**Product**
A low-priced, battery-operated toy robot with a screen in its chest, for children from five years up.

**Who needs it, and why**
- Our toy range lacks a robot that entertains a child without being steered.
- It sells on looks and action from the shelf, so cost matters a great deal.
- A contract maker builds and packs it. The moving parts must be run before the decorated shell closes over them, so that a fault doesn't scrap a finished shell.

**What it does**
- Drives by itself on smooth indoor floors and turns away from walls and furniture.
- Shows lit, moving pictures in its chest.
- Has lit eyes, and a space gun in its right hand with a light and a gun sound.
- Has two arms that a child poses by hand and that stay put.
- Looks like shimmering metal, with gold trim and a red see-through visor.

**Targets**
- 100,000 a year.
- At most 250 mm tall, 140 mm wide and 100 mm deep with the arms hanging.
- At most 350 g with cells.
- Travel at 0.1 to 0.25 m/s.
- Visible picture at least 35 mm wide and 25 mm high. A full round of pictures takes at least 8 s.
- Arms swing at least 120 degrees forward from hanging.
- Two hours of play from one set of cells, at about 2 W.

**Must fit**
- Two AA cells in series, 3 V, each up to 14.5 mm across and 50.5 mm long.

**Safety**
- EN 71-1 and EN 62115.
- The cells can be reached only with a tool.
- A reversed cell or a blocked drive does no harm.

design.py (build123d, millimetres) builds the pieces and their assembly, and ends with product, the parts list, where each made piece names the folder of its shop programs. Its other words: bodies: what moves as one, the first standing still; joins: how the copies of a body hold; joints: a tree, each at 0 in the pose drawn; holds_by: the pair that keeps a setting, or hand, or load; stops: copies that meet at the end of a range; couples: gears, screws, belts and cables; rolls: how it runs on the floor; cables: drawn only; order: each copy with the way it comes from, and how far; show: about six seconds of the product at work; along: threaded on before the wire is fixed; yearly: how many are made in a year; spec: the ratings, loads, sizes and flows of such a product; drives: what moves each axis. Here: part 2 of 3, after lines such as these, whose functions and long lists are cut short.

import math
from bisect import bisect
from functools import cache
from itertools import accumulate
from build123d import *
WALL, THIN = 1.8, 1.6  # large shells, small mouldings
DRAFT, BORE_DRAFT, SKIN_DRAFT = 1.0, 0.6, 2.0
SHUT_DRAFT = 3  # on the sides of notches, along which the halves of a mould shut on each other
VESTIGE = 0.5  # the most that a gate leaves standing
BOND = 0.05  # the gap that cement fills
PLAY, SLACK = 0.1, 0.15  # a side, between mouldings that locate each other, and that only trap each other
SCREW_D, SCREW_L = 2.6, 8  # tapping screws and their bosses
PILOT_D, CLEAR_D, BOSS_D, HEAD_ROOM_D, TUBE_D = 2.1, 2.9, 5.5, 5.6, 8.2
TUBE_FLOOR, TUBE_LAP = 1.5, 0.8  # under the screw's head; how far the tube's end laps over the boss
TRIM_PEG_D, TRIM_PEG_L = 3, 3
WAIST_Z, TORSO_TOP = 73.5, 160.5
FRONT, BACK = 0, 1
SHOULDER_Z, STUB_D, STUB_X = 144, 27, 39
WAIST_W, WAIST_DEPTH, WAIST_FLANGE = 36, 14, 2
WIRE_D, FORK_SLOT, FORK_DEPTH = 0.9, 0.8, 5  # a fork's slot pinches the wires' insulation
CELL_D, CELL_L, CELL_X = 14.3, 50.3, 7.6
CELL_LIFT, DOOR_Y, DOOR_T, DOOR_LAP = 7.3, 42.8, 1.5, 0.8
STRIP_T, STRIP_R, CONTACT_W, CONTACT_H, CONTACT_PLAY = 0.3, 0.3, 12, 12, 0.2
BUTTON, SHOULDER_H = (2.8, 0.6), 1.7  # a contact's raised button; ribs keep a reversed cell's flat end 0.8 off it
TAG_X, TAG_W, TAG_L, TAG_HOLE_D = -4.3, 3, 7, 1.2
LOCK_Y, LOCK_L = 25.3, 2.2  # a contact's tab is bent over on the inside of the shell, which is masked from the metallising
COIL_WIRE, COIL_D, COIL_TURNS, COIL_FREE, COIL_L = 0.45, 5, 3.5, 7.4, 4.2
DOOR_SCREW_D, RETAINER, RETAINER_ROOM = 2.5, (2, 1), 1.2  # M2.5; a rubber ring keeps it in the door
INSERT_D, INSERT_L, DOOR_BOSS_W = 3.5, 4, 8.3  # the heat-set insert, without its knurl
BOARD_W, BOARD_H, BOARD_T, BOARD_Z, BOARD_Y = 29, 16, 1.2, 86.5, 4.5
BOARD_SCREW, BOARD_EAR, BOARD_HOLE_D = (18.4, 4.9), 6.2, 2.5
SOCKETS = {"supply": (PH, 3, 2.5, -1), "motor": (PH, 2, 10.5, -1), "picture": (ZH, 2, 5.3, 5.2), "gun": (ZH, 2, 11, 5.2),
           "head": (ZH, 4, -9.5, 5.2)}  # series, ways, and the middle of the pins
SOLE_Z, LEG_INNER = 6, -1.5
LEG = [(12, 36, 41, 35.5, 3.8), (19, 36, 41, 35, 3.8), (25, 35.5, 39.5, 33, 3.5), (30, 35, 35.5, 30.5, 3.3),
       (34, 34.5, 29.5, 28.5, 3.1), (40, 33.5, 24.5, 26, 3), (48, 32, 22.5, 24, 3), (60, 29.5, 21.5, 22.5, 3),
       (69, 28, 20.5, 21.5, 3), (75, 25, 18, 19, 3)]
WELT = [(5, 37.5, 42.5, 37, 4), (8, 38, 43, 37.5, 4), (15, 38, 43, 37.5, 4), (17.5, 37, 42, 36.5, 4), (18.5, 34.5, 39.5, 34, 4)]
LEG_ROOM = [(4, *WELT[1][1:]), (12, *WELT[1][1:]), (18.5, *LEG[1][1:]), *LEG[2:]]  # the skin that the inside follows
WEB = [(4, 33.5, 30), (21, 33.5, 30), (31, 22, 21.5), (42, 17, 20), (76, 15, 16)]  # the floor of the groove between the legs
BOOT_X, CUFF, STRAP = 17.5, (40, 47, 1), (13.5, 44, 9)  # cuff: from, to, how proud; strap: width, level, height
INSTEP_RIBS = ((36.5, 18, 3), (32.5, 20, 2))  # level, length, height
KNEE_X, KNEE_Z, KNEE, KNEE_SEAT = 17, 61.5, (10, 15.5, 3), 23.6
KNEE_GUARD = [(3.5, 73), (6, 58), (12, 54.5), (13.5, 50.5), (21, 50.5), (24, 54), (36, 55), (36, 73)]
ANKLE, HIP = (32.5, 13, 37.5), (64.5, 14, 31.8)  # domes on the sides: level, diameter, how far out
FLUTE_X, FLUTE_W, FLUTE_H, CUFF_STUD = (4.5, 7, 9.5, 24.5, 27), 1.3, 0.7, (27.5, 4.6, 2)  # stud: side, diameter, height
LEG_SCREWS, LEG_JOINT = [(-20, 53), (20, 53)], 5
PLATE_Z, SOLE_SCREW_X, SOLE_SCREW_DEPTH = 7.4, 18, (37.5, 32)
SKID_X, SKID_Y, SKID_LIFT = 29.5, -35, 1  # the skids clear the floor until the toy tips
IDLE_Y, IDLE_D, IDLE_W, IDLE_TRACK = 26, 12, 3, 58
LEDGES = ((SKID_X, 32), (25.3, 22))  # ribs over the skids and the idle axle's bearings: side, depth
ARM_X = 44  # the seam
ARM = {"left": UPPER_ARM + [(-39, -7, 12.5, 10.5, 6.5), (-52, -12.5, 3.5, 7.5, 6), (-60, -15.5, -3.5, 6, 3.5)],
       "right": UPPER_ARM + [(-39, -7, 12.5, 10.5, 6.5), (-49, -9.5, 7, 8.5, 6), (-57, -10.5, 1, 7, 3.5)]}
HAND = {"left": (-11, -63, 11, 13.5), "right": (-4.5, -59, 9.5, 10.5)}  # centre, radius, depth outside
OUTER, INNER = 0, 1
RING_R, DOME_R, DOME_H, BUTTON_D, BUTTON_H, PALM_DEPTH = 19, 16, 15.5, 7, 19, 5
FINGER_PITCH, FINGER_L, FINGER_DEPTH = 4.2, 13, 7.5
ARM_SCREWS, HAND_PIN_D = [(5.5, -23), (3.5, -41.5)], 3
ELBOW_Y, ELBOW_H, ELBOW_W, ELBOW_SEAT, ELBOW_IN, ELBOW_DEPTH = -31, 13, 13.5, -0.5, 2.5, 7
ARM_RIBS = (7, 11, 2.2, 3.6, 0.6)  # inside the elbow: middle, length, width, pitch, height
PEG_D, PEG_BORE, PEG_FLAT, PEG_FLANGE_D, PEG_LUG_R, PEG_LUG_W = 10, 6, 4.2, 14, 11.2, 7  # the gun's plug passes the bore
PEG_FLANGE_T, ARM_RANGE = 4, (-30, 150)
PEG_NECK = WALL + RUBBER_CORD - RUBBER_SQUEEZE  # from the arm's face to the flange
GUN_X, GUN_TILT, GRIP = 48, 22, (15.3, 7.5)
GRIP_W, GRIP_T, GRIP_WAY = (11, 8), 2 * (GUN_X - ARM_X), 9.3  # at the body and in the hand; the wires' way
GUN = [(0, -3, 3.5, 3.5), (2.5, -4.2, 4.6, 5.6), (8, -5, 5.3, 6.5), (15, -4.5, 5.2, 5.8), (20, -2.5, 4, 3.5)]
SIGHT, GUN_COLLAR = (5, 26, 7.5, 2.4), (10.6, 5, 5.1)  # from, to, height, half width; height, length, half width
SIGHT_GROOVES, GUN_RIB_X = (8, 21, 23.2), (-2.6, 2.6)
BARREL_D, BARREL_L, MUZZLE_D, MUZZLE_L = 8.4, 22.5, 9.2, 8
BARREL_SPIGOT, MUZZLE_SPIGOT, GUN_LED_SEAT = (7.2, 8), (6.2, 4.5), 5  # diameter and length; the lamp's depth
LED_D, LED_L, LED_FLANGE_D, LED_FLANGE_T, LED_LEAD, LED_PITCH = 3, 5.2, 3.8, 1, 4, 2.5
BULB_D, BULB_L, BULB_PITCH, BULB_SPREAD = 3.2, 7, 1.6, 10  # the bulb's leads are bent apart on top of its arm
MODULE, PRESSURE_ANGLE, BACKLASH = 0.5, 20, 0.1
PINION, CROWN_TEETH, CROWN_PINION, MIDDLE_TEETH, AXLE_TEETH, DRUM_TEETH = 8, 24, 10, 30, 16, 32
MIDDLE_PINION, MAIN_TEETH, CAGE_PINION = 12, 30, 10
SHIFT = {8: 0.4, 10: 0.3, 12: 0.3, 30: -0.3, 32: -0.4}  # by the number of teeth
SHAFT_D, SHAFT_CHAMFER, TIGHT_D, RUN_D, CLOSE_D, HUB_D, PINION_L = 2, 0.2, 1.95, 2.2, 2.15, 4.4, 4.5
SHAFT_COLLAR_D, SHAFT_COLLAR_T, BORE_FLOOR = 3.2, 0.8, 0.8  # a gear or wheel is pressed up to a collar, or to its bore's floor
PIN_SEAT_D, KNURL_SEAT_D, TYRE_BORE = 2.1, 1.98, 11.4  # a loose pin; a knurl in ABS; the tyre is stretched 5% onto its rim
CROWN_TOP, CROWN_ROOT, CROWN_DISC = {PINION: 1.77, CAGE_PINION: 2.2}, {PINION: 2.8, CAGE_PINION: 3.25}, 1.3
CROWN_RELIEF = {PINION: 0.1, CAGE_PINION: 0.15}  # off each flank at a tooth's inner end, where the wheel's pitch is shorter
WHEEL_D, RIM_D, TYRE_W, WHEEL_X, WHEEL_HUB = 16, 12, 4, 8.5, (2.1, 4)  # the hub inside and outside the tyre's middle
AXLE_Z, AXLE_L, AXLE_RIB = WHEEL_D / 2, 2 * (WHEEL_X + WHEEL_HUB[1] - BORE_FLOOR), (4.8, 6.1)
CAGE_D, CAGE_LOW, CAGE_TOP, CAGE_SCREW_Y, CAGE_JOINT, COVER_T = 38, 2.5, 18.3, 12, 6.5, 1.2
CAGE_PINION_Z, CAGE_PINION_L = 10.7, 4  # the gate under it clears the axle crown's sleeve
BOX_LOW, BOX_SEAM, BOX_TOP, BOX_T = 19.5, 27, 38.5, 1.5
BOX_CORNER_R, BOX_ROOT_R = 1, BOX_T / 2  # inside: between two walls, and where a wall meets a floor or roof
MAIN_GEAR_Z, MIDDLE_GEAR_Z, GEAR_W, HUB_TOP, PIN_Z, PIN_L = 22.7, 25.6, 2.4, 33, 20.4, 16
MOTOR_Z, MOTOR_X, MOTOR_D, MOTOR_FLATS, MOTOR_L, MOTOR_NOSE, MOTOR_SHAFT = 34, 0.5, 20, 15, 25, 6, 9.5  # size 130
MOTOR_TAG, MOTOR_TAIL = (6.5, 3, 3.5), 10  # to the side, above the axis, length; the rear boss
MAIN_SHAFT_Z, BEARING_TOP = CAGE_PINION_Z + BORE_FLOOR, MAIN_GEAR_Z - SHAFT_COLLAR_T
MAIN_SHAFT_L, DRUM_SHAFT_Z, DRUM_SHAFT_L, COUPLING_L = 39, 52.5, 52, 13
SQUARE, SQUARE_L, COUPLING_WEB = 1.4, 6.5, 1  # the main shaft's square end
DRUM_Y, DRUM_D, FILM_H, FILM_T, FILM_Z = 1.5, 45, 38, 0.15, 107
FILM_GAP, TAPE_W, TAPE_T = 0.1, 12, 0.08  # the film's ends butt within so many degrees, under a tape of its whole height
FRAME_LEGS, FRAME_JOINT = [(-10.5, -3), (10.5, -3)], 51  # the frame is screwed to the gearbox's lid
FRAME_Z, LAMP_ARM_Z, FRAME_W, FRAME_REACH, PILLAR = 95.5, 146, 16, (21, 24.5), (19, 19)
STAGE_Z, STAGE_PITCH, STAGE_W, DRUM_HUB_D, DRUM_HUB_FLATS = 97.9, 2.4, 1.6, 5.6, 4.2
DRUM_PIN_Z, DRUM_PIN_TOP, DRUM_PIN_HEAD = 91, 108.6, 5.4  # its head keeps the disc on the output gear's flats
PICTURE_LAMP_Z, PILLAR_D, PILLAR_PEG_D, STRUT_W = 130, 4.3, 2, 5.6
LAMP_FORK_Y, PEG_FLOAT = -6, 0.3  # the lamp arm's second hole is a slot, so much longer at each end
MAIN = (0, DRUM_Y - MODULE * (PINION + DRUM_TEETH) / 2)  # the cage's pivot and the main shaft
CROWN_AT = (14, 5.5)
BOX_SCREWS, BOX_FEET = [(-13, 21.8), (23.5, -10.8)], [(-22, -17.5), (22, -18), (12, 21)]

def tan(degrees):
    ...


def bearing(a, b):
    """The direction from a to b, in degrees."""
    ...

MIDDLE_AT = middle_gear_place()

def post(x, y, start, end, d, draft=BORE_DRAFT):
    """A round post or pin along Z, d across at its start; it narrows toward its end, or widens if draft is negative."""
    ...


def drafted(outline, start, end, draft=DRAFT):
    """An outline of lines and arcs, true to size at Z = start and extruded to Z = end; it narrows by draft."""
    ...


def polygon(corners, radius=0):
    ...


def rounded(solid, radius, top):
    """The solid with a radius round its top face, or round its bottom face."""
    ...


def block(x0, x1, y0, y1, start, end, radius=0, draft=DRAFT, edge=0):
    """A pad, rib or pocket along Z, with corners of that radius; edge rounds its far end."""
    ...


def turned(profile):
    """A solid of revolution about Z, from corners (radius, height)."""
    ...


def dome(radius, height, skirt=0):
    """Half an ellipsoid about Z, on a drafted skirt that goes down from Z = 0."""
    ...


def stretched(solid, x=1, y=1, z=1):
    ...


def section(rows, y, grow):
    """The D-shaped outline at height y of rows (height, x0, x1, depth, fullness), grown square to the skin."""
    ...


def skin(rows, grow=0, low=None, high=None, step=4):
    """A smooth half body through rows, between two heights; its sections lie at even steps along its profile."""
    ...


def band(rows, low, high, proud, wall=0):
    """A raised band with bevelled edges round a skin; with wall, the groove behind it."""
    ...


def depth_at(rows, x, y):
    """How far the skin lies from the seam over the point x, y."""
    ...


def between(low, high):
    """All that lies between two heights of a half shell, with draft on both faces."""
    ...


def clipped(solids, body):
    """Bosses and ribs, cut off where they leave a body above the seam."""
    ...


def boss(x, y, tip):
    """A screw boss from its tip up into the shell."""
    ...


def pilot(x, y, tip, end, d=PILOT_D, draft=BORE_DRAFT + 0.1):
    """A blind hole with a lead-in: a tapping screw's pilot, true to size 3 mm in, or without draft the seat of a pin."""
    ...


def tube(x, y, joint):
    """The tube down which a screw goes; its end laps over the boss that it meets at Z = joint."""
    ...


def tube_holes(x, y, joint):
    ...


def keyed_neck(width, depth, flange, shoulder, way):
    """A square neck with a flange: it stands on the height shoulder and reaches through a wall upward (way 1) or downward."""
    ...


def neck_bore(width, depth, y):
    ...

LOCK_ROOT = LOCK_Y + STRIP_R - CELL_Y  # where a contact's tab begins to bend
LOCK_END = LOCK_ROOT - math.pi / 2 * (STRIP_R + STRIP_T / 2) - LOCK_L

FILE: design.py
def contact_plate(width, cells, tag, locked):
    """A plate with a button and a tab at each cell; Y points to the door. The tabs are straight until they are locked."""
    button_d, button_h = BUTTON
    with BuildPart() as contact:
        with BuildSketch():
            with Locations((0, -CELL_LIFT)):
                RectangleRounded(width, CONTACT_H, 0.2, align=(Align.CENTER, Align.MIN))
            with Locations(*[(x, 0) for x in cells]):
                Rectangle(TAG_W, -(LOCK_ROOT if locked else LOCK_END), align=(Align.CENTER, Align.MAX))
            if tag:
                with Locations((TAG_X, 0)):
                    RectangleRounded(TAG_W, CELL_LIFT + TAG_L, 0.4, align=(Align.CENTER, Align.MAX))
                with Locations((TAG_X, 1.5 - CELL_LIFT - TAG_L)):
                    Circle(TAG_HOLE_D / 2, mode=Mode.SUBTRACT)
        extrude(amount=STRIP_T)
        for x in cells:
            add(post(x, 0, STRIP_T, STRIP_T + button_h, button_d + 2 * button_h, 45))
            add(post(x, 0, 0, button_h, button_d + 2 * button_h, 45), mode=Mode.SUBTRACT)
            if locked:
                with BuildSketch(Plane.YZ.offset(x)):
                    with BuildLine():
                        inner = JernArc((LOCK_ROOT, 0), (-1, 0), STRIP_R, 90)
                        outer = JernArc((LOCK_ROOT, STRIP_T), (-1, 0), STRIP_R + STRIP_T, 90)
                        Polyline(inner @ 1, inner @ 1 + (0, -LOCK_L), outer @ 1 + (0, -LOCK_L), outer @ 1)
                        Line(inner @ 0, outer @ 0)
                    make_face()
                extrude(amount=TAG_W / 2, both=True)
    return contact.part


def make_end_contact(locked=True):
    return contact_plate(CONTACT_W, [0], True, locked)


def make_bridge_contact(locked=True):
    return contact_plate(CONTACT_W + 2 * CELL_X, [-CELL_X, CELL_X], False, locked)


def make_cell_spring():
    """It is soldered round a contact's button."""
    with BuildPart() as spring:
        Cylinder(COIL_D / 2, COIL_L, align=(Align.CENTER, Align.CENTER, Align.MIN))
        Hole(COIL_D / 2 - COIL_WIRE)
    return spring.part


def socket_pins(name):
    """Where a socket's pins pass the board, from pin 1 on."""
    (pitch, *_), ways, x, y = SOCKETS[name]
    return [(x + (k - (ways - 1) / 2) * pitch, y) for k in range(ways)]


def board_corners():
    x, y, ear_x = BOARD_W / 2, BOARD_H / 2, BOARD_SCREW[0] + BOARD_EAR / 2
    side = [(x, -y), (x, y - BOARD_EAR), (ear_x, y - BOARD_EAR), (ear_x, y)]
    return [*side, *((-u, v) for u, v in reversed(side))]


def make_sound_board():
    with BuildPart() as board:
        with BuildSketch():
            add(polygon(board_corners(), 1))
            with Locations((-BOARD_SCREW[0], BOARD_SCREW[1]), BOARD_SCREW):
                Circle(BOARD_HOLE_D / 2, mode=Mode.SUBTRACT)
            for name, (series, *_) in SOCKETS.items():
                with Locations(*socket_pins(name)):
                    Circle(series[-1] / 2, mode=Mode.SUBTRACT)
        extrude(amount=BOARD_T)
    return board.part


# ======== Pedestal


def leg_rows(side, rows=LEG, inner=LEG_INNER):
    return tuple((y, inner, outer, (front, back)[side], n) for y, outer, front, back, n in rows)


@cache
def leg_body(side, grow=0):
    """One leg with its boot and the floor of the groove, from the middle plane outward; inside it is open below."""
    web = [(y, depths[side] + grow * (1.25 if 20 < y < 35 else 1)) for y, *depths in WEB]  # more where it slopes
    with BuildPart() as body:
        if grow == 0:
            add([skin(leg_rows(side), step=3.5), skin(leg_rows(side, WELT, LEG_INNER - 1), step=1.5)])
        else:
            add(skin(leg_rows(side, LEG_ROOM), grow, step=3.5))
        with BuildSketch(Plane.YZ):
            add(polygon([(WEB[0][0], 0), *web, (WEB[-1][0], 0)]))
        extrude(amount=12)
        add(block(-20, 60, SOLE_Z if grow == 0 else SOLE_Z - 1.9, WAIST_Z + grow, 0, 60, draft=BORE_DRAFT), mode=Mode.INTERSECT)
        split(bisect_by=Plane.YZ)
    return body.part


def raised(rows, proud, prism, low, high):
    """The part of a prism that stands so far out of a skin."""
    return prism & skin(rows, proud, low, high, 3)


def sole_pilots(side):
    upward = Rot(-90, 0, 0) * pilot(0, 0, PLATE_Z + THIN, PLATE_Z + THIN + 7.5)
    return [Pos(x, 0, SOLE_SCREW_DEPTH[side]) * upward for x in (-SOLE_SCREW_X, SOLE_SCREW_X)]


def pedestal_half(side):
    rows, (x, y) = leg_rows(side), LEG_SCREWS[1]
    sole_lug = Pos(SOLE_SCREW_X, PLATE_Z + THIN) * block(
        -BOSS_D / 2, BOSS_D / 2, 0.03, 7, SOLE_SCREW_DEPTH[side] - BOSS_D / 2, 50, draft=-BORE_DRAFT)
    ledge = Pos(LEDGES[side][0], PLATE_Z + THIN) * block(-0.7, 0.7, PLAY, 7, LEDGES[side][1], 50, draft=-BORE_DRAFT)
    with BuildPart() as leg:
        add(leg_body(side))
        add(band(rows, *CUFF))
        add(raised(rows, 1.7, drafted(polygon(KNEE_GUARD, 1.5), 0, 30), 48, WAIST_Z + 1))
        for level, d, out in (ANKLE, HIP):
            add(Pos(out - 4.5, level) * Rot(0, 90, 0) * dome(d / 2 + 1, 4.5) & between(0, WAIST_Z))
        if side == FRONT:
            width, level, height = STRAP
            strap = block(-width / 2, width / 2, -height / 2, height / 2, 18, 30, 1, 2)
            add(raised(rows, 2.3, Pos(BOOT_X, level) * strap, 37, 51))
            for level, length, height in INSTEP_RIBS:
                rib = block(-length / 2, length / 2, -height / 2, height / 2, 20, 40, height / 2 - 0.3, BORE_DRAFT)
                add(raised(rows, 1.3, Pos(BOOT_X, level) * rib, 28, 41))
            for at in FLUTE_X:  # ribs up the shin, from the cuff to the knee guard
                add(raised(rows, FLUTE_H, block(at - FLUTE_W / 2, at + FLUTE_W / 2, CUFF[1] - 1, 59, 12, 30, draft=BORE_DRAFT), 44, 61))
            at, d, height = CUFF_STUD
            add(Pos(at, STRAP[1] - 0.5, depth_at(rows, at, STRAP[1]) + CUFF[2]) * dome(d / 2, height, 3))
            add(Pos(KNEE_X, KNEE_Z, 19) * stretched(post(0, 0, 0, KNEE_SEAT - 19, KNEE[0] + 2.6, 10), y=1.45))  # the trim's seat
        split(bisect_by=Plane.YZ)
        add(leg_body(side, -WALL), mode=Mode.SUBTRACT)
        add(clipped([sole_lug, ledge, boss(x, y, LEG_JOINT) if side == FRONT else tube(x, y, -LEG_JOINT)], leg_body(side, -WALL / 2)))
        if side == FRONT:
            add(pilot(x, y, LEG_JOINT, depth_at(rows, x, y) - WALL - 1), mode=Mode.SUBTRACT)
            add(post(KNEE_X, KNEE_Z, KNEE_SEAT + 1, 18, TRIM_PEG_D + 2 * BOND, 0), mode=Mode.SUBTRACT)
        else:
            add(tube_holes(x, y, -LEG_JOINT), mode=Mode.SUBTRACT)
        add(sole_pilots(side)[1], mode=Mode.SUBTRACT)
    with BuildPart() as shell:
        add(leg.part)
        mirror(about=Plane.YZ)
        neck, flange = keyed_neck(WAIST_W, WAIST_DEPTH, WAIST_FLANGE, WAIST_Z, 1)
        add([neck, flange.fillet(5, flange.edges().group_by(Axis.Z)[-1].filter_by(Axis.Y))])
        add(neck_bore(WAIST_W, WAIST_DEPTH, WAIST_Z), mode=Mode.SUBTRACT)
    return shell.part


def make_pedestal_front():
    return pedestal_half(FRONT)


def make_pedestal_back():
    return pedestal_half(BACK)


def make_knee_trim():
    width, height, proud = KNEE
    with BuildPart() as trim:
        add(stretched(dome(width / 2, proud - 0.5, 0.5).moved(Pos(0, 0, 0.5)), y=height / width))
        add(post(0, 0, 0, -TRIM_PEG_L, TRIM_PEG_D, 0))
        chamfer(trim.edges().group_by(Axis.Z)[0], 0.3)
    return trim.part


# ======== Arms and gun: X runs from front to back


def arm_rows(hand, half):
    return tuple((y, x0, x1, depths[half], (2.8, 3)[half]) for y, x0, x1, *depths in reversed(ARM[hand]))


RING_H = ARM_X - STUB_X


@cache
def arm_body(hand, half, grow=0):
    """Shoulder, arm and hand."""
    x, y, radius, depth = HAND[hand]
    with BuildPart() as body:
        if half == OUTER:
            add(dome(DOME_R + grow, DOME_H - 2.5 + grow, 2.5).moved(Pos(0, 0, 2.5)))
            add(post(0, 0, 10, BUTTON_H - 3 + grow, BUTTON_D + 4 + 2 * grow, 3))
            add(dome(BUTTON_D / 2 + grow, 2.2 + grow / 2, 3).moved(Pos(0, 0, BUTTON_H - 2.2 + grow / 2)))
        else:
            add(post(0, 0, 0, RING_H + grow, 2 * (RING_R + grow), 3))
            fillet(body.edges().group_by(Axis.Z)[-1], 3 + grow)
        add(skin(arm_rows(hand, half), grow))
        add(dome(radius + grow, (depth, PALM_DEPTH)[half] + grow).moved(Pos(x, y)))
    return body.part


def elbow_notch(half):
    """The seat of the elbow trim, through the front of the arm."""
    low, high = ELBOW_Y - ELBOW_H / 2 - BOND, ELBOW_Y + ELBOW_H / 2 + BOND
    if half == OUTER:
        return block(-12, ELBOW_SEAT, low, high, 0, 15, draft=-BORE_DRAFT)
    return block(-12, ELBOW_SEAT, low - 0.03, high + 0.03, 0, ELBOW_IN + BOND, draft=BORE_DRAFT)


def grip_outline(grow=0):
    """The gun's grip, about the hand's pin; it tapers from the gun's body."""
    (root, end), start = (width / 2 + grow for width in GRIP_W), 2 - GRIP[0]
    with BuildSketch() as outline:
        add(polygon([(start, -root), (end, -end), (end, end), (start, root)]))
        fillet(outline.vertices().group_by(Axis.X)[-1], 3 + grow)
    return outline.sketch


def grip_notch():
    """The pocket in the right hand in which the grip is cemented."""
    x, y = HAND["right"][:2]
    return Pos(x, y) * Rot(0, 0, -GUN_TILT) * drafted(grip_outline(BOND), GRIP_T + BOND, 0, -BORE_DRAFT)


def peg_section(grow=0):
    """The shoulder peg's key: a round with a flat on the side of its lug, which points along -Y."""
    with BuildSketch() as key:
        Circle(PEG_D / 2 + grow)
        split(bisect_by=Plane.XZ.offset(PEG_FLAT + grow), keep=Keep.BOTTOM)
    return key.sketch


def arm_outer(hand):
    rows, (x, y, _, depth) = arm_rows(hand, OUTER), HAND[hand]
    beads = [(RING_R - inset, z) for inset, z in ((0, 0), (0.3, 0.8), (1.4, 1.3), (1.7, 2.3), (2.3, 2.8))]
    # A pin in the hand locates the halves; in the right hand it also passes through the gun's grip
    root, root_d = (GRIP_T - 1, GRIP_W[1] - 1) if hand == "right" else (0, HAND_PIN_D + 0.4)
    with BuildPart() as shell:
        add(arm_body(hand, OUTER))
        add(turned([(DOME_R - 1, 0), *beads, (DOME_R - 1, 2.9)]))  # the ring round the shoulder
        add(arm_body(hand, OUTER, -THIN), mode=Mode.SUBTRACT)
        add(clipped([post(x, y, root, 30, root_d, -DRAFT), *[boss(*at, 0) for at in ARM_SCREWS]], arm_body(hand, OUTER, -THIN / 2)))
        add([pilot(*at, 0, depth_at(rows, *at) - 1.4) for at in ARM_SCREWS], mode=Mode.SUBTRACT)
        add([elbow_notch(OUTER), *([grip_notch()] if hand == "right" else [])], mode=Mode.SUBTRACT)
        add(post(x, y, depth - 1, -2, HAND_PIN_D + 0.2, BORE_DRAFT))
    return shell.part


def hand_socket(hand):
    return post(*HAND[hand][:2], 0, 4.5, HAND_PIN_D + 0.35)


def arm_inner(hand):
    x, y, radius, _ = HAND[hand]
    bosses = [post(x, y, 0, 20, HAND_PIN_D + 3, -DRAFT), post(0, 0, 0, 20, PEG_D + 3.4, -DRAFT)]
    with BuildPart() as shell:
        add(arm_body(hand, INNER))
        for k in (-1, 0, 1):  # three curled fingers, the middle one the longest
            w, h = FINGER_PITCH / 2 + 0.2, FINGER_L / 2 - abs(k)
            finger = block(-w, w, -h, h, 0.5, FINGER_DEPTH - 0.4 * abs(k), 2.2, edge=1.9)
            add(Pos(x, y) * Rot(0, 0, -GUN_TILT) * Pos(k * FINGER_PITCH, radius / 5) * finger)
        middle, length, width, pitch, height = ARM_RIBS
        for k in (-1, 0, 1):
            rib = Pos(middle, ELBOW_Y + k * pitch) * block(-length / 2, length / 2, -width / 2, width / 2, 2, 9, 0.9, 2)
            add(raised(arm_rows(hand, INNER), height, rib, ELBOW_Y - 8, ELBOW_Y + 8))
        add(arm_body(hand, INNER, -THIN), mode=Mode.SUBTRACT)
        add(clipped([*bosses, *[tube(*at, 0) for at in ARM_SCREWS]], arm_body(hand, INNER, -THIN / 2)))
        for at in ARM_SCREWS:
            add(tube_holes(*at, 0), mode=Mode.SUBTRACT)
        add([hand_socket(hand), peg_seat(), post(0, 0, -1, RING_H, PEG_BORE, 0), elbow_notch(INNER)], mode=Mode.SUBTRACT)
    return shell.part


def peg_seat():
    return Rot(0, 0, ARM_RANGE[0]) * drafted(peg_section(BOND), 1.5, RING_H + 1, -BORE_DRAFT)


def mirrored(half):
    with BuildPart() as other:
        add(half)
        mirror(about=Plane.YZ, mode=Mode.REPLACE)
    return other.part


def make_left_arm_outer():
    return arm_outer("left")


def make_left_arm_inner():
    return mirrored(arm_inner("left"))


def make_right_arm_outer():
    return mirrored(arm_outer("right"))


def make_right_arm_inner():
    return arm_inner("right")


def make_shoulder_peg():
    """The arm's face lies on Z = 0, the keyed end above it and the flange below."""
    with BuildPart() as peg:
        with BuildSketch(mode=Mode.PRIVATE) as flange:
            Circle(PEG_FLANGE_D / 2)
            Rectangle(PEG_LUG_W, PEG_LUG_R + 1, align=(Align.CENTER, Align.MAX))
            Circle(PEG_LUG_R, mode=Mode.INTERSECT)
        add(drafted(flange.sketch, -PEG_NECK - PEG_FLANGE_T, -PEG_NECK, BORE_DRAFT))
        add(post(0, 0, 0, -PEG_NECK, PEG_D, -BORE_DRAFT))
        add(drafted(peg_section(), 0, RING_H - 1.5, BORE_DRAFT))
        chamfer(peg.edges().group_by(Axis.Z)[-1], 0.3)
        add(post(0, 0, RING_H, -PEG_NECK - PEG_FLANGE_T, PEG_BORE, -BORE_DRAFT), mode=Mode.SUBTRACT)
    return peg.part


def make_elbow_trim():
    """Open side on Z = 0; three round ribs run across it."""
    rib, w, h = ELBOW_H / 3, ELBOW_W / 2, ELBOW_H / 2
    with BuildPart() as trim:
        add(block(-w, w, -h, h, 0, ELBOW_DEPTH - 2, 0.5, BORE_DRAFT))
        for k in (-1, 0, 1):
            add(block(0.15 - w, w - 0.15, (k - 0.5) * rib + 0.15, (k + 0.5) * rib - 0.15, ELBOW_DEPTH - 2, ELBOW_DEPTH, 1.7, 2, edge=1.5))
        add(block(1.4 - w, w - 1.4, 1.4 - h, h - 1.4, 0, ELBOW_DEPTH - 3.2, 0.5), mode=Mode.SUBTRACT)
    return trim.part


def gun_rooms():
    """The hollows of a gun half: for the lamp's leads, in the sight, the wires' way through the grip, and the barrel's socket."""
    (_, high, height, _), (socket_d, socket_l), way_end = SIGHT, BARREL_SPIGOT, GRIP[0] - 3.2
    return [block(-3, 3.3, socket_l - 0.5, 16, 0, 3.4, 2, 5, edge=1), block(1.4 - height, -0.9, 12, high - 1.5, 0, 1, 0.5, 3),
            block(2, way_end, GRIP_WAY - 1.2, GRIP_WAY + 1.2, 0, 1.2, draft=2),
            block(way_end - 2.4, way_end, GRIP_WAY, GRIP[1] + GRIP_W[0], 0, 1.2, draft=2),
            Rot(-90, 0, 0) * post(0, 0, -1, socket_l + PLAY, socket_d + 2 * BOND, 0)]


def gun_half():
    rows = tuple((*row, 2.8) for row in GUN)
    low, high, height, half = SIGHT
    width, length, depth = GUN_COLLAR
    with BuildPart() as shell:
        add(skin(rows, step=2.5))
        add(between(1, 19), mode=Mode.INTERSECT)
        add([raised(rows, 0.6, block(x - 0.6, x + 0.6, length + 1, 16, 2, 8, 0.4, 2), 3, 18) for x in GUN_RIB_X])
        with BuildPart() as sight:  # three grooves run round it
            add(block(-height, 0.5, low, high, 0, half, 1.5, 3, edge=1))
            for y in SIGHT_GROOVES:
                add(block(-10, 2, y - 0.3, y + 0.3, 0, 4, draft=-3) - block(0.35 - height, 0.2, low, high, 0, half - 0.35, 1.2, 3, edge=0.7),
                    mode=Mode.SUBTRACT)
        add(block(-width / 2, width / 2, 0, length, 0, depth, 0.9, edge=0.7))
        add(Pos(*GRIP) * drafted(grip_outline(), 0, GRIP_T / 2, BORE_DRAFT))
        add([*gun_rooms(), post(*GRIP, -1, 5, HAND_PIN_D + 0.3, 0)], mode=Mode.SUBTRACT)
    return shell.part


def make_gun_left():
    return gun_half()


def make_gun_right():
    return mirrored(gun_half())


def make_barrel():
    """From the gun's collar at Z = 0 toward the muzzle; the lamp is sunk in its rear spigot."""
    r, seat, flange = BARREL_D / 2, LED_D / 2 + BOND, LED_FLANGE_D / 2 + 0.2
    (rear, start), (front, end) = (BARREL_SPIGOT[0] / 2, -BARREL_SPIGOT[1]), (MUZZLE_SPIGOT[0] / 2, BARREL_L + MUZZLE_SPIGOT[1])
    rear_spigot = [(rear - 0.3, start), (rear - 0.05, start + 0.3), (rear + 0.03, 0)]
    front_spigot = [(front + 0.02, BARREL_L), (front - 0.03, end - 0.3), (front - 0.3, end)]
    inside = [(seat + 0.33, end), (seat, 3 - GUN_LED_SEAT), (seat, 0.2 - GUN_LED_SEAT), (seat + 0.2, -GUN_LED_SEAT),
              (flange, -GUN_LED_SEAT), (flange + 0.1, start)]
    with BuildPart() as barrel:
        add(turned([*rear_spigot, (r, 0), (r - BARREL_L * tan(BORE_DRAFT), BARREL_L), *front_spigot, *inside]))
    return barrel.part


def make_muzzle():
    socket, floor = MUZZLE_SPIGOT[0] / 2 + BOND, MUZZLE_L - 2.4
    with BuildPart() as cap:
        add(post(0, 0, 0, MUZZLE_L, MUZZLE_D))
        fillet(cap.edges().group_by(Axis.Z)[-1], 1.2)
        add(turned([(0, 0), (socket + 0.25, 0), (socket + 0.02, 0.3), (socket - 0.04, floor), (0, floor)]), mode=Mode.SUBTRACT)
        add(post(0, 0, MUZZLE_L, MUZZLE_L - 0.8, MUZZLE_D / 2, 15), mode=Mode.SUBTRACT)
    return cap.part


# ======== Gears and shafts


def half_tooth(teeth, radius):
    """Half the angle that an involute tooth takes at that radius."""
    pressure = math.radians(PRESSURE_ANGLE)
    here = math.acos(min(MODULE * teeth / 2 * math.cos(pressure) / radius, 1))
    on_pitch = (math.pi / 2 + 2 * SHIFT[teeth] * math.tan(pressure) - BACKLASH / 2 / MODULE) / teeth
    return on_pitch + math.tan(pressure) - pressure - math.tan(here) + here


def tip_radius(teeth):
    return MODULE * (teeth / 2 + SHIFT[teeth] + 0.9)


def spur(teeth, low, high):
    """A spur gear's blank between two heights, with a tooth on +X."""
    root, tip = MODULE * (teeth / 2 + SHIFT[teeth] - 1.15), tip_radius(teeth)
    start = max(root, MODULE * teeth / 2 * math.cos(math.radians(PRESSURE_ANGLE)))

    def flank(k, radius, side):
        angle = 2 * math.pi * k / teeth + side * half_tooth(teeth, radius)
        return radius * math.cos(angle), radius * math.sin(angle)

    with BuildPart() as gear:
        with BuildSketch(Plane.XY.offset(low)):
            edges = []
            for k in range(teeth):
                for side in (-1, 1):
                    edges.append(Edge.make_three_point_arc(*(flank(k, r, side) for r in (start, (start + tip) / 2, tip))))
                    if start > root:
                        edges.append(Edge.make_line(flank(k, root, side), flank(k, start, side)))
                edges += [Edge.make_line(flank(k, tip, -1), flank(k, tip, 1)), Edge.make_line(flank(k, root, 1), flank(k + 1, root, -1))]
            add(Face(Wire(edges)))
        extrude(amount=high - low, dir=(0, 0, 1))
    return gear.part


def crown_wheel(teeth, pinion, face_w):
    """A crown wheel for a pinion whose axis crosses Z = 0 above it; a gap lies on +X."""
    pitch_r, top, root = MODULE * teeth / 2, CROWN_TOP[pinion], CROWN_ROOT[pinion]

    def tooth_section(radius):
        rolling = max(radius * pinion / teeth, MODULE * pinion / 2)
        lean = math.tan(math.acos(MODULE * pinion / 2 * math.cos(math.radians(PRESSURE_ANGLE)) / rolling))
        relief = 0.75 * BACKLASH if radius >= pitch_r else CROWN_RELIEF[pinion]
        half = rolling * (math.pi / pinion - half_tooth(pinion, rolling)) - relief
        return Wire.make_polygon([(radius, way * (half + (depth - rolling) * lean), -depth)
                                  for way, depth in ((-1, root), (1, root), (1, top), (-1, top))])

    tooth = Solid.make_loft([tooth_section(r) for r in (pitch_r - 0.2, pitch_r, pitch_r + face_w - 0.2)], ruled=True)
    with BuildPart() as wheel:
        add(post(0, 0, -root, -root - CROWN_DISC, 2 * (pitch_r + face_w - 0.05), 0))
        with PolarLocations(0, teeth, 180 / teeth):
            add(tooth)
    return wheel.part


def bore(low, high, d):
    """A hole for a shaft, with a lead-in at both ends."""
    return turned([(0, low), (d / 2 + 0.2, low), (d / 2, low + 0.25), (d / 2, high - 0.25), (d / 2 + 0.2, high), (0, high)])


def make_pinion():
    with BuildPart() as gear:
        add(spur(PINION, 0, PINION_L))
        add(bore(0, PINION_L, TIGHT_D), mode=Mode.SUBTRACT)
    return gear.part


def make_cage_pinion():
    with BuildPart() as gear:
        add(spur(CAGE_PINION, 0, CAGE_PINION_L))
        add(pilot(0, 0, CAGE_PINION_L, BORE_FLOOR, TIGHT_D, 0), mode=Mode.SUBTRACT)
    return gear.part


CROWN_LOW = MIDDLE_GEAR_Z - 0.3  # the gearbox's gears are drawn at their heights above the floor


def make_crown_gear():
    disc = MOTOR_Z - CROWN_ROOT[PINION]
    with BuildPart() as gear:
        add(crown_wheel(CROWN_TEETH, PINION, 1).moved(Pos(0, 0, MOTOR_Z)))
        add(spur(CROWN_PINION, CROWN_LOW, disc - CROWN_DISC))
        add(post(0, 0, disc, HUB_TOP, HUB_D, DRAFT))
        add(bore(CROWN_LOW, HUB_TOP, CLOSE_D), mode=Mode.SUBTRACT)
    return gear.part


def make_middle_gear():
    """It lies on its seat; its hub ends lower than the others, to leave room for the gate's vestige."""
    top = HUB_TOP - VESTIGE
    with BuildPart() as gear:
        add(spur(MIDDLE_PINION, MAIN_GEAR_Z - 0.2, MIDDLE_GEAR_Z))
        add(spur(MIDDLE_TEETH, MIDDLE_GEAR_Z, MIDDLE_GEAR_Z + GEAR_W))
        add(post(0, 0, MIDDLE_GEAR_Z + GEAR_W, top, HUB_D + 0.1))
        add(bore(MAIN_GEAR_Z - 0.2, top, RUN_D), mode=Mode.SUBTRACT)
    return gear.part


def make_main_gear():
    with BuildPart() as gear:
        add(spur(MAIN_TEETH, MAIN_GEAR_Z, MAIN_GEAR_Z + GEAR_W))
        add(post(0, 0, MAIN_GEAR_Z + GEAR_W, HUB_TOP, HUB_D + 0.2))
        add(bore(MAIN_GEAR_Z, HUB_TOP, TIGHT_D), mode=Mode.SUBTRACT)
    return gear.part


AXLE_COLLAR = AXLE_RIB[0] - PLAY - SHAFT_COLLAR_T


def make_axle_crown():
    """Its back runs on one of the cage's ribs, and its sleeve is pressed up to the axle's collar, which runs on the other."""
    root, back = CROWN_ROOT[CAGE_PINION], -AXLE_RIB[0]
    with BuildPart() as gear:
        add(crown_wheel(AXLE_TEETH, CAGE_PINION, 1.2))
        add([post(0, 0, -root, AXLE_COLLAR, HUB_D - 0.4), post(0, 0, -root - CROWN_DISC, back, HUB_D, DRAFT)])
        add(bore(back, AXLE_COLLAR, TIGHT_D), mode=Mode.SUBTRACT)
    return gear.part

def make_drum_gear():
    top = 2 * STAGE_PITCH - SLACK
    with BuildPart() as gear:
        add([spur(DRUM_TEETH, 0, STAGE_W), spur(PINION, STAGE_W, top)])
        add(bore(0, top, CLOSE_D), mode=Mode.SUBTRACT)
    return gear.part


OUTPUT_Z = STAGE_Z + 2 * STAGE_PITCH


def flatted(d, flats):
    with BuildSketch() as key:
        Circle(d / 2)
        Rectangle(d + 1, flats, mode=Mode.INTERSECT)
    return key.sketch


def make_output_gear():
    seat, top = FILM_Z - THIN - OUTPUT_Z, DRUM_PIN_TOP - 0.2 - OUTPUT_Z
    with BuildPart() as gear:
        add([spur(DRUM_TEETH, 0, STAGE_W), post(0, 0, STAGE_W, seat, DRUM_HUB_D + 2.4, 0)])
        add(drafted(flatted(DRUM_HUB_D, DRUM_HUB_FLATS), seat, top, BORE_DRAFT))
        chamfer(gear.edges().group_by(Axis.Z)[-1], 0.3)
        add(bore(0, top, CLOSE_D), mode=Mode.SUBTRACT)
    return gear.part


def shaft_profile(length, collar=None):
    """Steel wire with chamfered ends, and a collar that is upset from that height on; at height 0 it is a head."""
    r, edge, wide = SHAFT_D / 2, SHAFT_CHAMFER, SHAFT_COLLAR_D / 2
    ring = [] if collar is None else [(r, collar), (wide, collar), (wide, collar + SHAFT_COLLAR_T), (r, collar + SHAFT_COLLAR_T)]
    start = ring[1:] if collar == 0 else [(r - edge, 0), (r, edge), *ring]
    return [(0, 0), *start, (r, length - edge), (r - edge, length), (0, length)]


def shaft(length, collar=None):
    """It is knurled where a gear or wheel is pressed on."""
    with BuildPart() as wire:
        add(turned(shaft_profile(length, collar)))
    return wire.part


IDLE_HEAD_X = (IDLE_TRACK + IDLE_W) / 2 + PLAY + SHAFT_COLLAR_T
DRUM_PINION_Z = STAGE_Z + STAGE_PITCH - SLACK - PINION_L
# Each shaft's length, and where its collar begins
MAIN_SHAFT, DRUM_SHAFT = (MAIN_SHAFT_L, BEARING_TOP - MAIN_SHAFT_Z), (DRUM_SHAFT_L, DRUM_PINION_Z - SHAFT_COLLAR_T - DRUM_SHAFT_Z)
DRIVE_AXLE, IDLE_AXLE = (AXLE_L, AXLE_L / 2 + AXLE_COLLAR), (IDLE_HEAD_X + (IDLE_TRACK + IDLE_W) / 2, 0)


def make_main_shaft():
    with BuildPart() as wire:
        add(shaft(*MAIN_SHAFT))
        with BuildSketch(Plane.XY.offset(MAIN_SHAFT_L)):
            Circle(SHAFT_D)
            Rectangle(SQUARE, SQUARE, mode=Mode.SUBTRACT)
        extrude(amount=-SQUARE_L, mode=Mode.SUBTRACT)
    return wire.part


def make_drum_shaft():
    return shaft(*DRUM_SHAFT)


def make_drive_axle():
    return shaft(*DRIVE_AXLE)


def make_idle_axle():
    return shaft(*IDLE_AXLE)


def drum_pin_profile():
    r, head, length = SHAFT_D / 2, DRUM_PIN_HEAD / 2, DRUM_PIN_TOP - DRUM_PIN_Z
    return [(0, 0), (r - 0.2, 0), (r, 0.3), (r, length), (head, length), (head, length + 0.45),
            (head - 0.5, length + 0.7), (0, length + 0.7)]


def make_drum_pin():
    with BuildPart() as pin:
        add(turned(drum_pin_profile()))
    return pin.part


def make_coupling():
    """Its web's middle lies on Z = 0. It is pressed on the drum shaft above, and slips over the main shaft's square below."""
    half, web, r, socket = COUPLING_L / 2, COUPLING_WEB / 2, TIGHT_D / 2, SQUARE / 2 + 0.08
    with BuildPart() as sleeve:
        add(turned([(0, -half), (2.4, -half), (2.5, 0), (2.4, half), (r + 0.3, half), (r, half - 0.4), (r, web), (0, web)]))
        add(block(-socket, socket, -socket, socket, -web, -half, draft=-BORE_DRAFT), mode=Mode.SUBTRACT)
        add(post(0, 0, -half, 1 - half, 3.2, 45), mode=Mode.SUBTRACT)
    return sleeve.part


# ======== Bump-and-go cage, gearbox and sole plate


def make_drive_wheel():
    """The tyre's seat is centred on Z = 0, its flange above."""
    half, (inner, outer), flange = TYRE_W / 2, WHEEL_HUB, TYRE_W / 2 + 0.7
    with BuildPart() as rim:
        add(turned([(0, -inner), (2.2, -inner), (2.3, 0.8), (RIM_D / 2 - 1.3, 0.8), (RIM_D / 2 - 1.2, -half), (RIM_D / 2 - 0.3, -half),
                    (RIM_D / 2, 1 - half), (RIM_D / 2, half), (RIM_D / 2 + 0.8, half), (RIM_D / 2 + 0.8, flange),
                    (2.3, flange), (2.2, outer), (0, outer)]))
        add(pilot(0, 0, -inner, outer - BORE_FLOOR, TIGHT_D, 0), mode=Mode.SUBTRACT)
    return rim.part


def make_tyre():
    with BuildPart() as tyre:
        Cylinder(WHEEL_D / 2, TYRE_W)
        fillet(tyre.edges().filter_by(GeomType.CIRCLE), 0.9)
        Hole(TYRE_BORE / 2)
    return tyre.part


def heel_wheel(free):
    """One is pressed on the idle axle. The other runs free under the axle's head, so that neither skids in a turn."""
    half, hub = IDLE_W / 2, IDLE_W / 2 + BORE_FLOOR
    with BuildPart() as disc:
        Cylinder(IDLE_D / 2, IDLE_W)
        fillet(disc.edges().filter_by(GeomType.CIRCLE), 1)
        add(turned([(2.3, half), (2.4, 0), (IDLE_D / 2 - 1.7, 0), (IDLE_D / 2 - 1.6, half)]), mode=Mode.SUBTRACT)
        add([post(0, 0, way * half, way * hub, 4.6, 5) for way in ((-1,) if free else (-1, 1))])
        add(bore(-hub, half, RUN_D) if free else pilot(0, 0, -hub, half, TIGHT_D, 0), mode=Mode.SUBTRACT)
    return disc.part


def make_idle_wheel():
    return heel_wheel(free=False)


def make_free_wheel():
    return heel_wheel(free=True)


AXLE_DROP = 0.08  # the toy rests on its axles, so their play lies under them


def axle_slot(length, low, axis_z):
    """A round-topped slot along X in which an axle runs; it opens downward."""
    r, centre = RUN_D / 2, axis_z - AXLE_DROP
    with BuildPart() as slot:
        with BuildSketch(Plane.YZ):
            with Locations((0, centre)):
                Circle(r)
            add(polygon([(-r, centre), (r, centre), (r + 0.12, low), (-r - 0.12, low)]))
        extrude(amount=length / 2, both=True)
    return slot.part


def make_cage():
    """Its hub turns on the main shaft. The toy rests on the hub's top, and when it is lifted the hub hangs on the pinion."""
    roof, hub_low, rib_low = CAGE_TOP - BOX_T, CAGE_PINION_Z + CAGE_PINION_L + 0.2, CAGE_LOW + 0.2
    screws, lean = (-CAGE_SCREW_Y, CAGE_SCREW_Y), (AXLE_Z + HUB_D / 2 - rib_low) * tan(BORE_DRAFT)
    with BuildPart() as cage:
        add(block(AXLE_RIB[0] + lean, AXLE_RIB[1] - lean, -4, 4, rib_low, roof, draft=-BORE_DRAFT))  # the axle's bearings
        mirror(about=Plane.YZ)
        add(axle_slot(AXLE_L, CAGE_LOW, AXLE_Z), mode=Mode.SUBTRACT)
        with BuildPart() as drum:
            add(post(0, 0, CAGE_LOW, CAGE_TOP, CAGE_D, DRAFT))
            fillet(drum.edges().group_by(Axis.Z)[-1], BOX_ROOT_R + BOX_T)
            add(rounded(post(0, 0, CAGE_LOW, roof, CAGE_D - 2 * BOX_T, DRAFT), BOX_ROOT_R, top=True), mode=Mode.SUBTRACT)
        add([post(0, y, CAGE_JOINT, roof, BOSS_D, -BORE_DRAFT) for y in screws])
        add([pilot(0, y, CAGE_JOINT, roof - 0.3) for y in screws], mode=Mode.SUBTRACT)
        add([post(0, 0, roof, hub_low, 5, DRAFT), post(0, 0, CAGE_TOP, BOX_LOW, 5, DRAFT)])
        add(bore(hub_low, BOX_LOW, CLOSE_D), mode=Mode.SUBTRACT)
    return cage.part


def make_cage_cover():
    low, screws = CAGE_LOW - COVER_T, (-CAGE_SCREW_Y, CAGE_SCREW_Y)
    with BuildPart() as cover:
        add(post(0, 0, CAGE_LOW, low, CAGE_D, 20))
        add([post(0, y, CAGE_LOW, CAGE_JOINT + TUBE_LAP, TUBE_D + 0.1) for y in screws])
        with GridLocations(sum(AXLE_RIB), 0, 2, 1):  # tongues that close the axle's slots
            add(block(-0.55, 0.55, -0.95, 0.95, CAGE_LOW, AXLE_Z - RUN_D / 2 - AXLE_DROP, draft=BORE_DRAFT))
        with BuildSketch():
            with GridLocations(2 * (WHEEL_X + 0.4), 0, 2, 1):
                RectangleRounded(TYRE_W + 1.6, 14.4, 0.5)
        extrude(amount=CAGE_LOW + 0.5, mode=Mode.SUBTRACT)
        for y in screws:
            add([post(0, y, CAGE_JOINT - TUBE_FLOOR, 0, HEAD_ROOM_D, -BORE_DRAFT), post(0, y, 0, CAGE_JOINT, CLEAR_D, 0),
                 post(0, y, CAGE_JOINT, CAGE_JOINT + 1, BOSS_D + 2 * PLAY, -8)], mode=Mode.SUBTRACT)
    return cover.part


MOTOR_Y = CROWN_AT[1]
MOTOR_RIBS = [(MOTOR_X - 5, MOTOR_Y), (MOTOR_X - MOTOR_L + 6, MOTOR_Y)]
BOX_ROOM = (MOTOR_X - MOTOR_L - 0.4, 21.6, MOTOR_Y - MOTOR_D / 2 - 0.5, MOTOR_Y + MOTOR_D / 2 + 0.5)  # for the motor and crown wheel
BOX_BAY = (-8.6, 17.7, -17, -12)  # for the main and middle gears: its sides, its front below and above the seam


def box_outline(grow=0, front=BOX_BAY[2]):
    (x0, x1, y0, y1), (u0, u1, *_) = BOX_ROOM, BOX_BAY
    g = grow
    return polygon([(x0 - g, y0 - g), (u0 - g, y0 - g), (u0 - g, front - g), (u1 + g, front - g), (u1 + g, y0 - g), (x1 + g, y0 - g),
                    (x1 + g, y1 + g), (x0 - g, y1 + g)], BOX_CORNER_R + g / 2)


def ear(at, toward, d):
    """An outline from a round end at one point to a round end at another."""
    with BuildSketch() as outline:
        with Locations(Location(((at[0] + toward[0]) / 2, (at[1] + toward[1]) / 2), bearing(at, toward))):
            SlotCenterToCenter(math.dist(at, toward), d)
    return outline.sketch


def make_gearbox_base():
    floor = BOX_LOW + BOX_T
    pin_seats = [(MIDDLE_AT, MAIN_GEAR_Z - 0.3), (CROWN_AT, CROWN_LOW)]
    with BuildPart() as base:
        add(drafted(box_outline(BOX_T), BOX_LOW, BOX_SEAM, BORE_DRAFT))
        with BuildSketch(Plane.XY.offset(BOX_LOW)):
            add([ear(at, (at[0] * 0.4, at[1] * 0.15), 8) for at in BOX_FEET])
            add([ear(at, (at[0] * 0.4, 0), TUBE_D) for at in BOX_SCREWS])
            with Locations(MAIN):  # it covers the cage
                Circle(CAGE_D / 2 - 1.5)
        extrude(amount=BOX_T)
        add([post(*at, BOX_SEAM + TUBE_LAP, floor, BOSS_D, -DRAFT) for at in BOX_SCREWS])
        add(rounded(drafted(box_outline(), floor, BOX_SEAM, -BORE_DRAFT), BOX_ROOT_R, top=False), mode=Mode.SUBTRACT)
        add([post(*MAIN, floor, BEARING_TOP, 5.6, DRAFT), *[post(*at, floor, top, 5, DRAFT) for at, top in pin_seats]])
        # The motor lies on two ribs, with its two bosses in cradles
        with Locations(*MOTOR_RIBS):
            add(block(-0.6, 0.6, -5, 5, floor, MOTOR_Z - MOTOR_FLATS / 2, draft=BORE_DRAFT))
        for x, d in ((MOTOR_X + BOX_T / 2 + PLAY, MOTOR_NOSE), (MOTOR_X - MOTOR_L - BOX_T / 2 - PLAY, MOTOR_TAIL)):
            with Locations((x, MOTOR_Y, MOTOR_Z)):
                add(block(-BOX_T / 2, BOX_T / 2, -d / 2 - 1.5, d / 2 + 1.5, floor - MOTOR_Z, 0, draft=BORE_DRAFT))
                Cylinder(d / 2 + PLAY, 2 * BOX_T, rotation=(0, 90, 0), mode=Mode.SUBTRACT)
        with Locations(MAIN):
            add(bore(BOX_LOW, BEARING_TOP, RUN_D), mode=Mode.SUBTRACT)
        add([pilot(*at, top, PIN_Z, PIN_SEAT_D, 0) for at, top in pin_seats], mode=Mode.SUBTRACT)
        add([pilot(*at, BOX_SEAM + TUBE_LAP, BOX_LOW - 0.1) for at in BOX_SCREWS], mode=Mode.SUBTRACT)
        add([post(*at, BOX_LOW, floor, CLEAR_D, 0) for at in BOX_FEET], mode=Mode.SUBTRACT)
    return base.part


def lid_hood(grow):
    """The lid's two hoods, over the gears and over the motor: grow 0 is their inside."""
    (x0, _, y0, y1), roof = BOX_ROOM, MOTOR_Z + MOTOR_FLATS / 2 + 0.4
    corner, edge = BOX_CORNER_R + grow / 2, BOX_ROOT_R + grow / 2
    with BuildPart() as hood:
        add(rounded(drafted(box_outline(grow, BOX_BAY[3]), BOX_SEAM, BOX_TOP - BOX_T + grow, BORE_DRAFT), edge, top=True))
        add(block(x0 - grow, MOTOR_X + 1 + grow, y0 - grow, y1 + grow, BOX_SEAM, roof + grow, corner, BORE_DRAFT, edge))
    return hood.part


def lid_opening():
    """The lid is open behind the motor, for its tags."""
    x0, _, y0, y1 = BOX_ROOM
    return block(x0 - 4, x0 + 2, y0 + 1, y1 - 1, BOX_SEAM, MOTOR_Z + MOTOR_FLATS / 2 + 0.2, draft=SHUT_DRAFT)


def make_gearbox_lid():
    roof, seat, motor_top = BOX_TOP - BOX_T, BOX_SEAM + TUBE_LAP + TUBE_FLOOR, MOTOR_Z + MOTOR_FLATS / 2
    boss_low = HUB_TOP + 0.2
    with BuildPart() as lid:
        add([lid_hood(BOX_T), drafted(box_outline(BOX_T), BOX_SEAM, BOX_SEAM + BOX_T, BORE_DRAFT)])
        add([drafted(ear(at, (at[0] * 0.7, -2), TUBE_D), BOX_SEAM, seat) for at in BOX_SCREWS])
        add([post(*at, FRAME_JOINT, roof, BOSS_D, -BORE_DRAFT) for at in FRAME_LEGS])  # the drum frame stands on them
        add([lid_hood(0), lid_opening()], mode=Mode.SUBTRACT)
        add([pilot(*at, FRAME_JOINT, floor) for at, floor in zip(FRAME_LEGS, (motor_top + 2, BOX_TOP))], mode=Mode.SUBTRACT)
        add([post(*at, boss_low, roof + 0.5, 4.6, -DRAFT) for at in (MAIN, MIDDLE_AT, CROWN_AT)])
        with Locations(*MOTOR_RIBS):  # they keep the motor in its cradles
            add(block(-0.6, 0.6, -6, 6, motor_top, motor_top + 1, draft=0))
        add(bore(boss_low, BOX_TOP, RUN_D).moved(Pos(*MAIN)), mode=Mode.SUBTRACT)
        add([pilot(*at, boss_low, roof - 0.4, PIN_SEAT_D, 0) for at in (MIDDLE_AT, CROWN_AT)], mode=Mode.SUBTRACT)
        for at in BOX_SCREWS:
            add(post(*at, BOX_SEAM, seat, CLEAR_D, 0), mode=Mode.SUBTRACT)
            add(post(*at, BOX_SEAM + TUBE_LAP, BOX_SEAM - 1, BOSS_D + 2 * PLAY, -8), mode=Mode.SUBTRACT)
    return lid.part


def sole_screws():
    return [(x, way * SOLE_SCREW_DEPTH[side]) for x in (-SOLE_SCREW_X, SOLE_SCREW_X) for side, way in ((FRONT, -1), (BACK, 1))]


STRAP_X = IDLE_TRACK / 2 - 8.5


def strap_windows():
    """The windows in the sole plate, each over a strap that keeps the idle axle from dropping."""
    window = block(-1.7, 1.7, -RUN_D / 2, RUN_D / 2, IDLE_D / 2 - RUN_D / 2 - AXLE_DROP, PLATE_Z + 3, draft=-DRAFT)
    return [Pos(x, IDLE_Y) * window for x in (-STRAP_X, STRAP_X)]


def make_sole_plate():
    top, wheel_in, inset = PLATE_Z + THIN, IDLE_TRACK / 2 - IDLE_W / 2, WALL + 0.25
    with BuildPart() as plate:
        with BuildSketch(Plane.XY.offset(PLATE_Z)):  # the inside of both boots, less the idle wheels' notches
            for side, turn in ((FRONT, 90), (BACK, -90)):
                add(Pos(0, 0, -PLATE_Z * turn / 90) * Rot(turn, 0, 0) * Face(section(leg_rows(side, LEG_ROOM), PLATE_Z, -inset)))
            front, back = (depth - inset for depth in WEB[0][1:])
            add(polygon([(-5, -front), (12, -front), (12, back), (-5, back)]))
            split(bisect_by=Plane.YZ)
            split(bisect_by=Plane.YZ.offset(WELT[1][1] - inset - VESTIGE), keep=Keep.BOTTOM)  # a flat leaves room for the gate
            with Locations((wheel_in - 1, IDLE_Y)):
                Rectangle(20, IDLE_D + 1.2, align=(Align.MIN, Align.CENTER), mode=Mode.SUBTRACT)
            mirror(about=Plane.YZ)
        extrude(amount=THIN, dir=(0, 0, 1))
        # The collar round the cage's opening, and the gearbox's posts
        add(post(*MAIN, top, top + 4, CAGE_D + 5, DRAFT))
        fillet(plate.edges(Select.LAST).filter_by(GeomType.CIRCLE).group_by(Axis.Z)[0], THIN / 2)
        add([post(*at, BOX_LOW, top, BOSS_D, -DRAFT) for at in BOX_FEET])
        add(post(*MAIN, PLATE_Z, BOX_LOW, CAGE_D + 2, -DRAFT), mode=Mode.SUBTRACT)
        add([pilot(*at, BOX_LOW, top + 0.3) for at in BOX_FEET], mode=Mode.SUBTRACT)
        for way in (-1, 1):  # on each side a bearing and a strap for the idle axle, and a skid under the toe
            with Locations((way * (wheel_in - 1.9), IDLE_Y)):
                add(block(-0.9, 0.9, -3.5, 3.5, PLATE_Z, IDLE_D / 2 - 1.5))
                add(axle_slot(3, 3, IDLE_D / 2), mode=Mode.SUBTRACT)
            with Locations((way * STRAP_X, IDLE_Y)):
                add(block(-1.5, 1.5, -2.6, 2.6, PLATE_Z, IDLE_D / 2 - 2.5))
            with Locations((way * SKID_X, SKID_Y)):
                add(block(-2, 2, -3, 3, PLATE_Z, SKID_LIFT, 1.8, 7, edge=0.7))
        add(strap_windows(), mode=Mode.SUBTRACT)
        add([post(*at, PLATE_Z, top, CLEAR_D, 0) for at in sole_screws()], mode=Mode.SUBTRACT)
    return plate.part



PILLARS, PICTURE_BULB_Z = [(-PILLAR[0], PILLAR[1]), PILLAR], PICTURE_LAMP_Z + 2


def frame_leg_holes():
    return [Pos(0, 0, FRAME_JOINT) * hole for at in FRAME_LEGS for hole in tube_holes(*at, 0)]


def make_drum_frame():
    """It stands on two hollow legs, down which its screws go; its ends reach into slots in the torso."""
    top, half, (front, back), well = FRAME_Z + THIN, FRAME_W / 2, FRAME_REACH, DRUM_PINION_Z - SHAFT_COLLAR_T - PLAY
    root = (0, DRUM_Y + 4)
    with BuildPart() as gusset:
        with BuildSketch(Plane.XZ):
            add(polygon([(0, top), (0, top + 6), (1.5, top + 6), (13, top)]))
        extrude(amount=0.6, both=True)
        draft(gusset.faces().filter_by(Axis.Y), Plane.XY.offset(top), DRAFT)
    with BuildPart() as frame:
        with BuildSketch(Plane.XY.offset(FRAME_Z)):
            add(polygon([(-half, -front), (half, -front), (half, back), (-half, back)], 1))
            add([ear(*FRAME_LEGS, TUBE_D + 2), *[ear(at, root, STRUT_W) for at in PILLARS]])
        extrude(amount=THIN)
        add([Pos(0, 0, FRAME_JOINT) * tube(*at, 0) for at in FRAME_LEGS])
        add([post(0, DRUM_Y, top, STAGE_Z - PLAY, 5, DRAFT), post(0, DRUM_Y, FRAME_Z, DRUM_PIN_Z - 1, 5, DRAFT)])  # the pin's boss
        add([post(*MAIN, FRAME_Z, well - BOX_T, 8.8, DRAFT), post(*MAIN, FRAME_Z, DRUM_PIN_Z, 5, DRAFT)])  # the shaft's bearing
        for at in PILLARS:
            add([post(*at, top, LAMP_ARM_Z, PILLAR_D, 0.55), post(*at, LAMP_ARM_Z, LAMP_ARM_Z + THIN, PILLAR_PEG_D, 0)])
            add(gusset.part.moved(Location(at, bearing(at, root))))
        chamfer(frame.edges().group_by(Axis.Z)[-1], 0.3)
        add([post(*MAIN, well, top, 5.8, -DRAFT), bore(DRUM_PIN_Z, well, RUN_D).moved(Pos(*MAIN)),
             pilot(0, DRUM_Y, STAGE_Z - PLAY, DRUM_PIN_Z, KNURL_SEAT_D, 0), *frame_leg_holes()], mode=Mode.SUBTRACT)
    return frame.part


def make_lamp_arm():
    """It is cemented on the pillars' pegs, by a hole and a slot. A fork grips the lamp's lead, so that nothing pulls on the bulb."""
    top, seat, low, hole_d = LAMP_ARM_Z + THIN, BULB_D / 2 + BOND, PICTURE_LAMP_Z, PILLAR_PEG_D + 2 * BOND
    lamp_seat = turned([(0, low), (seat + 0.2, low), (seat, low + 0.3), (seat, low + 3), (seat + 0.3, top), (0, top)])
    with BuildPart() as arm:
        with BuildSketch(Plane.XY.offset(LAMP_ARM_Z)):
            add([ear(at, (0, DRUM_Y), STRUT_W) for at in (*PILLARS, (0, LAMP_FORK_Y))])
            with Locations((0, DRUM_Y)):
                Circle(4.5)
        extrude(amount=THIN)
        add(post(0, DRUM_Y, LAMP_ARM_Z, low, 6.4, DRAFT))  # the tube that reaches into the drum
        with Locations((0, LAMP_FORK_Y)), GridLocations(FORK_SLOT + 1.2, 0, 2, 1):
            add(block(-0.6, 0.6, -1, 1, top, top + 3, draft=BORE_DRAFT, edge=0.4))
        add(lamp_seat.moved(Pos(0, DRUM_Y)), mode=Mode.SUBTRACT)
        add(bore(LAMP_ARM_Z, top, hole_d).moved(Pos(*PILLARS[0])), mode=Mode.SUBTRACT)
        with BuildSketch(Plane.XY.offset(LAMP_ARM_Z)):
            with Locations(PILLARS[1]):
                SlotCenterToCenter(2 * PEG_FLOAT, hole_d)
        extrude(amount=THIN, mode=Mode.SUBTRACT)
        chamfer(arm.edges(Select.LAST).filter_by(Plane.XY), 0.2)
    return arm.part


def make_drum_disc():
    """The film stands on Z = 0, round the rim."""
    r, rim, hub = DRUM_D / 2, DRUM_D / 2 - FILM_T - BOND, DRUM_HUB_D / 2 + 1.4
    with BuildPart() as disc:
        add(turned([(0, -THIN), (r, -THIN), (r, 0), (rim, 0), (rim, 2), (rim - 0.3, 2.5), (rim - 1.1, 2.5), (rim - 1.2, 0),
                    (hub, 0), (hub - 0.1, 1.3), (0, 1.3)]))
        with BuildSketch():
            add(flatted(DRUM_HUB_D + SLACK, DRUM_HUB_FLATS + SLACK))
        extrude(amount=2, both=True, mode=Mode.SUBTRACT)
    return disc.part


def film_ring(radius, thickness, angle):
    """An upright band with that inside radius; it begins on +X."""
    with BuildPart() as ring:
        with BuildSketch(Plane.XZ):
            with Locations((radius, 0)):
                Rectangle(thickness, FILM_H, align=(Align.MIN, Align.MIN))
        revolve(axis=Axis.Z, revolution_arc=angle)
    return ring.part


def make_picture_film():
    return film_ring(DRUM_D / 2 - FILM_T, FILM_T, 360 - FILM_GAP)


TAPE_ANGLE = math.degrees(2 * TAPE_W / DRUM_D)


def make_splicing_tape():
    return film_ring(DRUM_D / 2 + 0.02, TAPE_T, TAPE_ANGLE)


# ======== Bought parts


def make_screw(d=SCREW_D, length=SCREW_L):
    """A pan-head tapping screw with a cross recess."""
    head, top = 0.95 * d, 0.83 * d
    with BuildPart() as screw:
        add(turned([(0, -length), (0.1 * d, -length), (d / 2, 0.8 * d - length), (d / 2, 0),
                    (head, 0), (head, 0.48 * d), (0.63 * d, top), (0, top)]))
        with BuildSketch(Plane.XY.offset(top)):
            Rectangle(d, 0.2 * d)
            Rectangle(0.2 * d, d)
        extrude(amount=-0.4 * d, mode=Mode.SUBTRACT)
    return screw.part


def make_door_screw():
    """ISO 7045 with a cross recess."""
    r = DOOR_SCREW_D / 2
    with BuildPart() as screw:
        add(turned([(0, -SCREW_L), (r - 0.3, -SCREW_L), (r, 0.3 - SCREW_L), (r, 0), (2 * r, 0), (2 * r, 0.95), (1.45, 2.1), (0, 2.1)]))
        with BuildSketch(Plane.XY.offset(2.1)):
            Rectangle(2 * r, 0.5)
            Rectangle(0.5, 2 * r)
        extrude(amount=-1.2, mode=Mode.SUBTRACT)
    return screw.part


def make_insert():
    with BuildPart() as insert:
        Cylinder(INSERT_D / 2, INSERT_L, align=(Align.CENTER, Align.CENTER, Align.MAX))
        Hole(DOOR_SCREW_D / 2)
    return insert.part


def make_cell():
    r, can, pip = CELL_D / 2, CELL_L - 1.2, 2.55
    with BuildPart() as cell:
        add(turned([(0, 0), (r - 0.4, 0), (r, 0.5), (r, can - 0.5), (r - 0.4, can), (pip, can), (pip, CELL_L), (0, CELL_L)]))
    return cell.part


def make_rubber_ring(bore_d, cord):
    with BuildPart() as ring:
        Torus((bore_d + cord) / 2, cord / 2)
    return ring.part


def make_motor():
    side, above, length = MOTOR_TAG
    with BuildPart() as motor:
        extrude(flatted(MOTOR_D, MOTOR_FLATS), MOTOR_L, dir=(0, 0, -1))
        add([post(0, 0, 0, 1.6, MOTOR_NOSE, 0), post(0, 0, -MOTOR_L, -MOTOR_L - 2, MOTOR_TAIL, 0)])
        with Locations((-side, above, -MOTOR_L - length / 2), (side, above, -MOTOR_L - length / 2)):
            Box(1.5, 0.3, length)
        add(post(0, 0, 1.6, -MOTOR_L, SHAFT_D + 0.06, 0), mode=Mode.SUBTRACT)
    return motor.part


def make_motor_rotor():
    with BuildPart() as rotor:
        add(post(0, 0, MOTOR_SHAFT, 0.1 - MOTOR_L, SHAFT_D, 0))
    return rotor.part


LEAD_D = 0.4
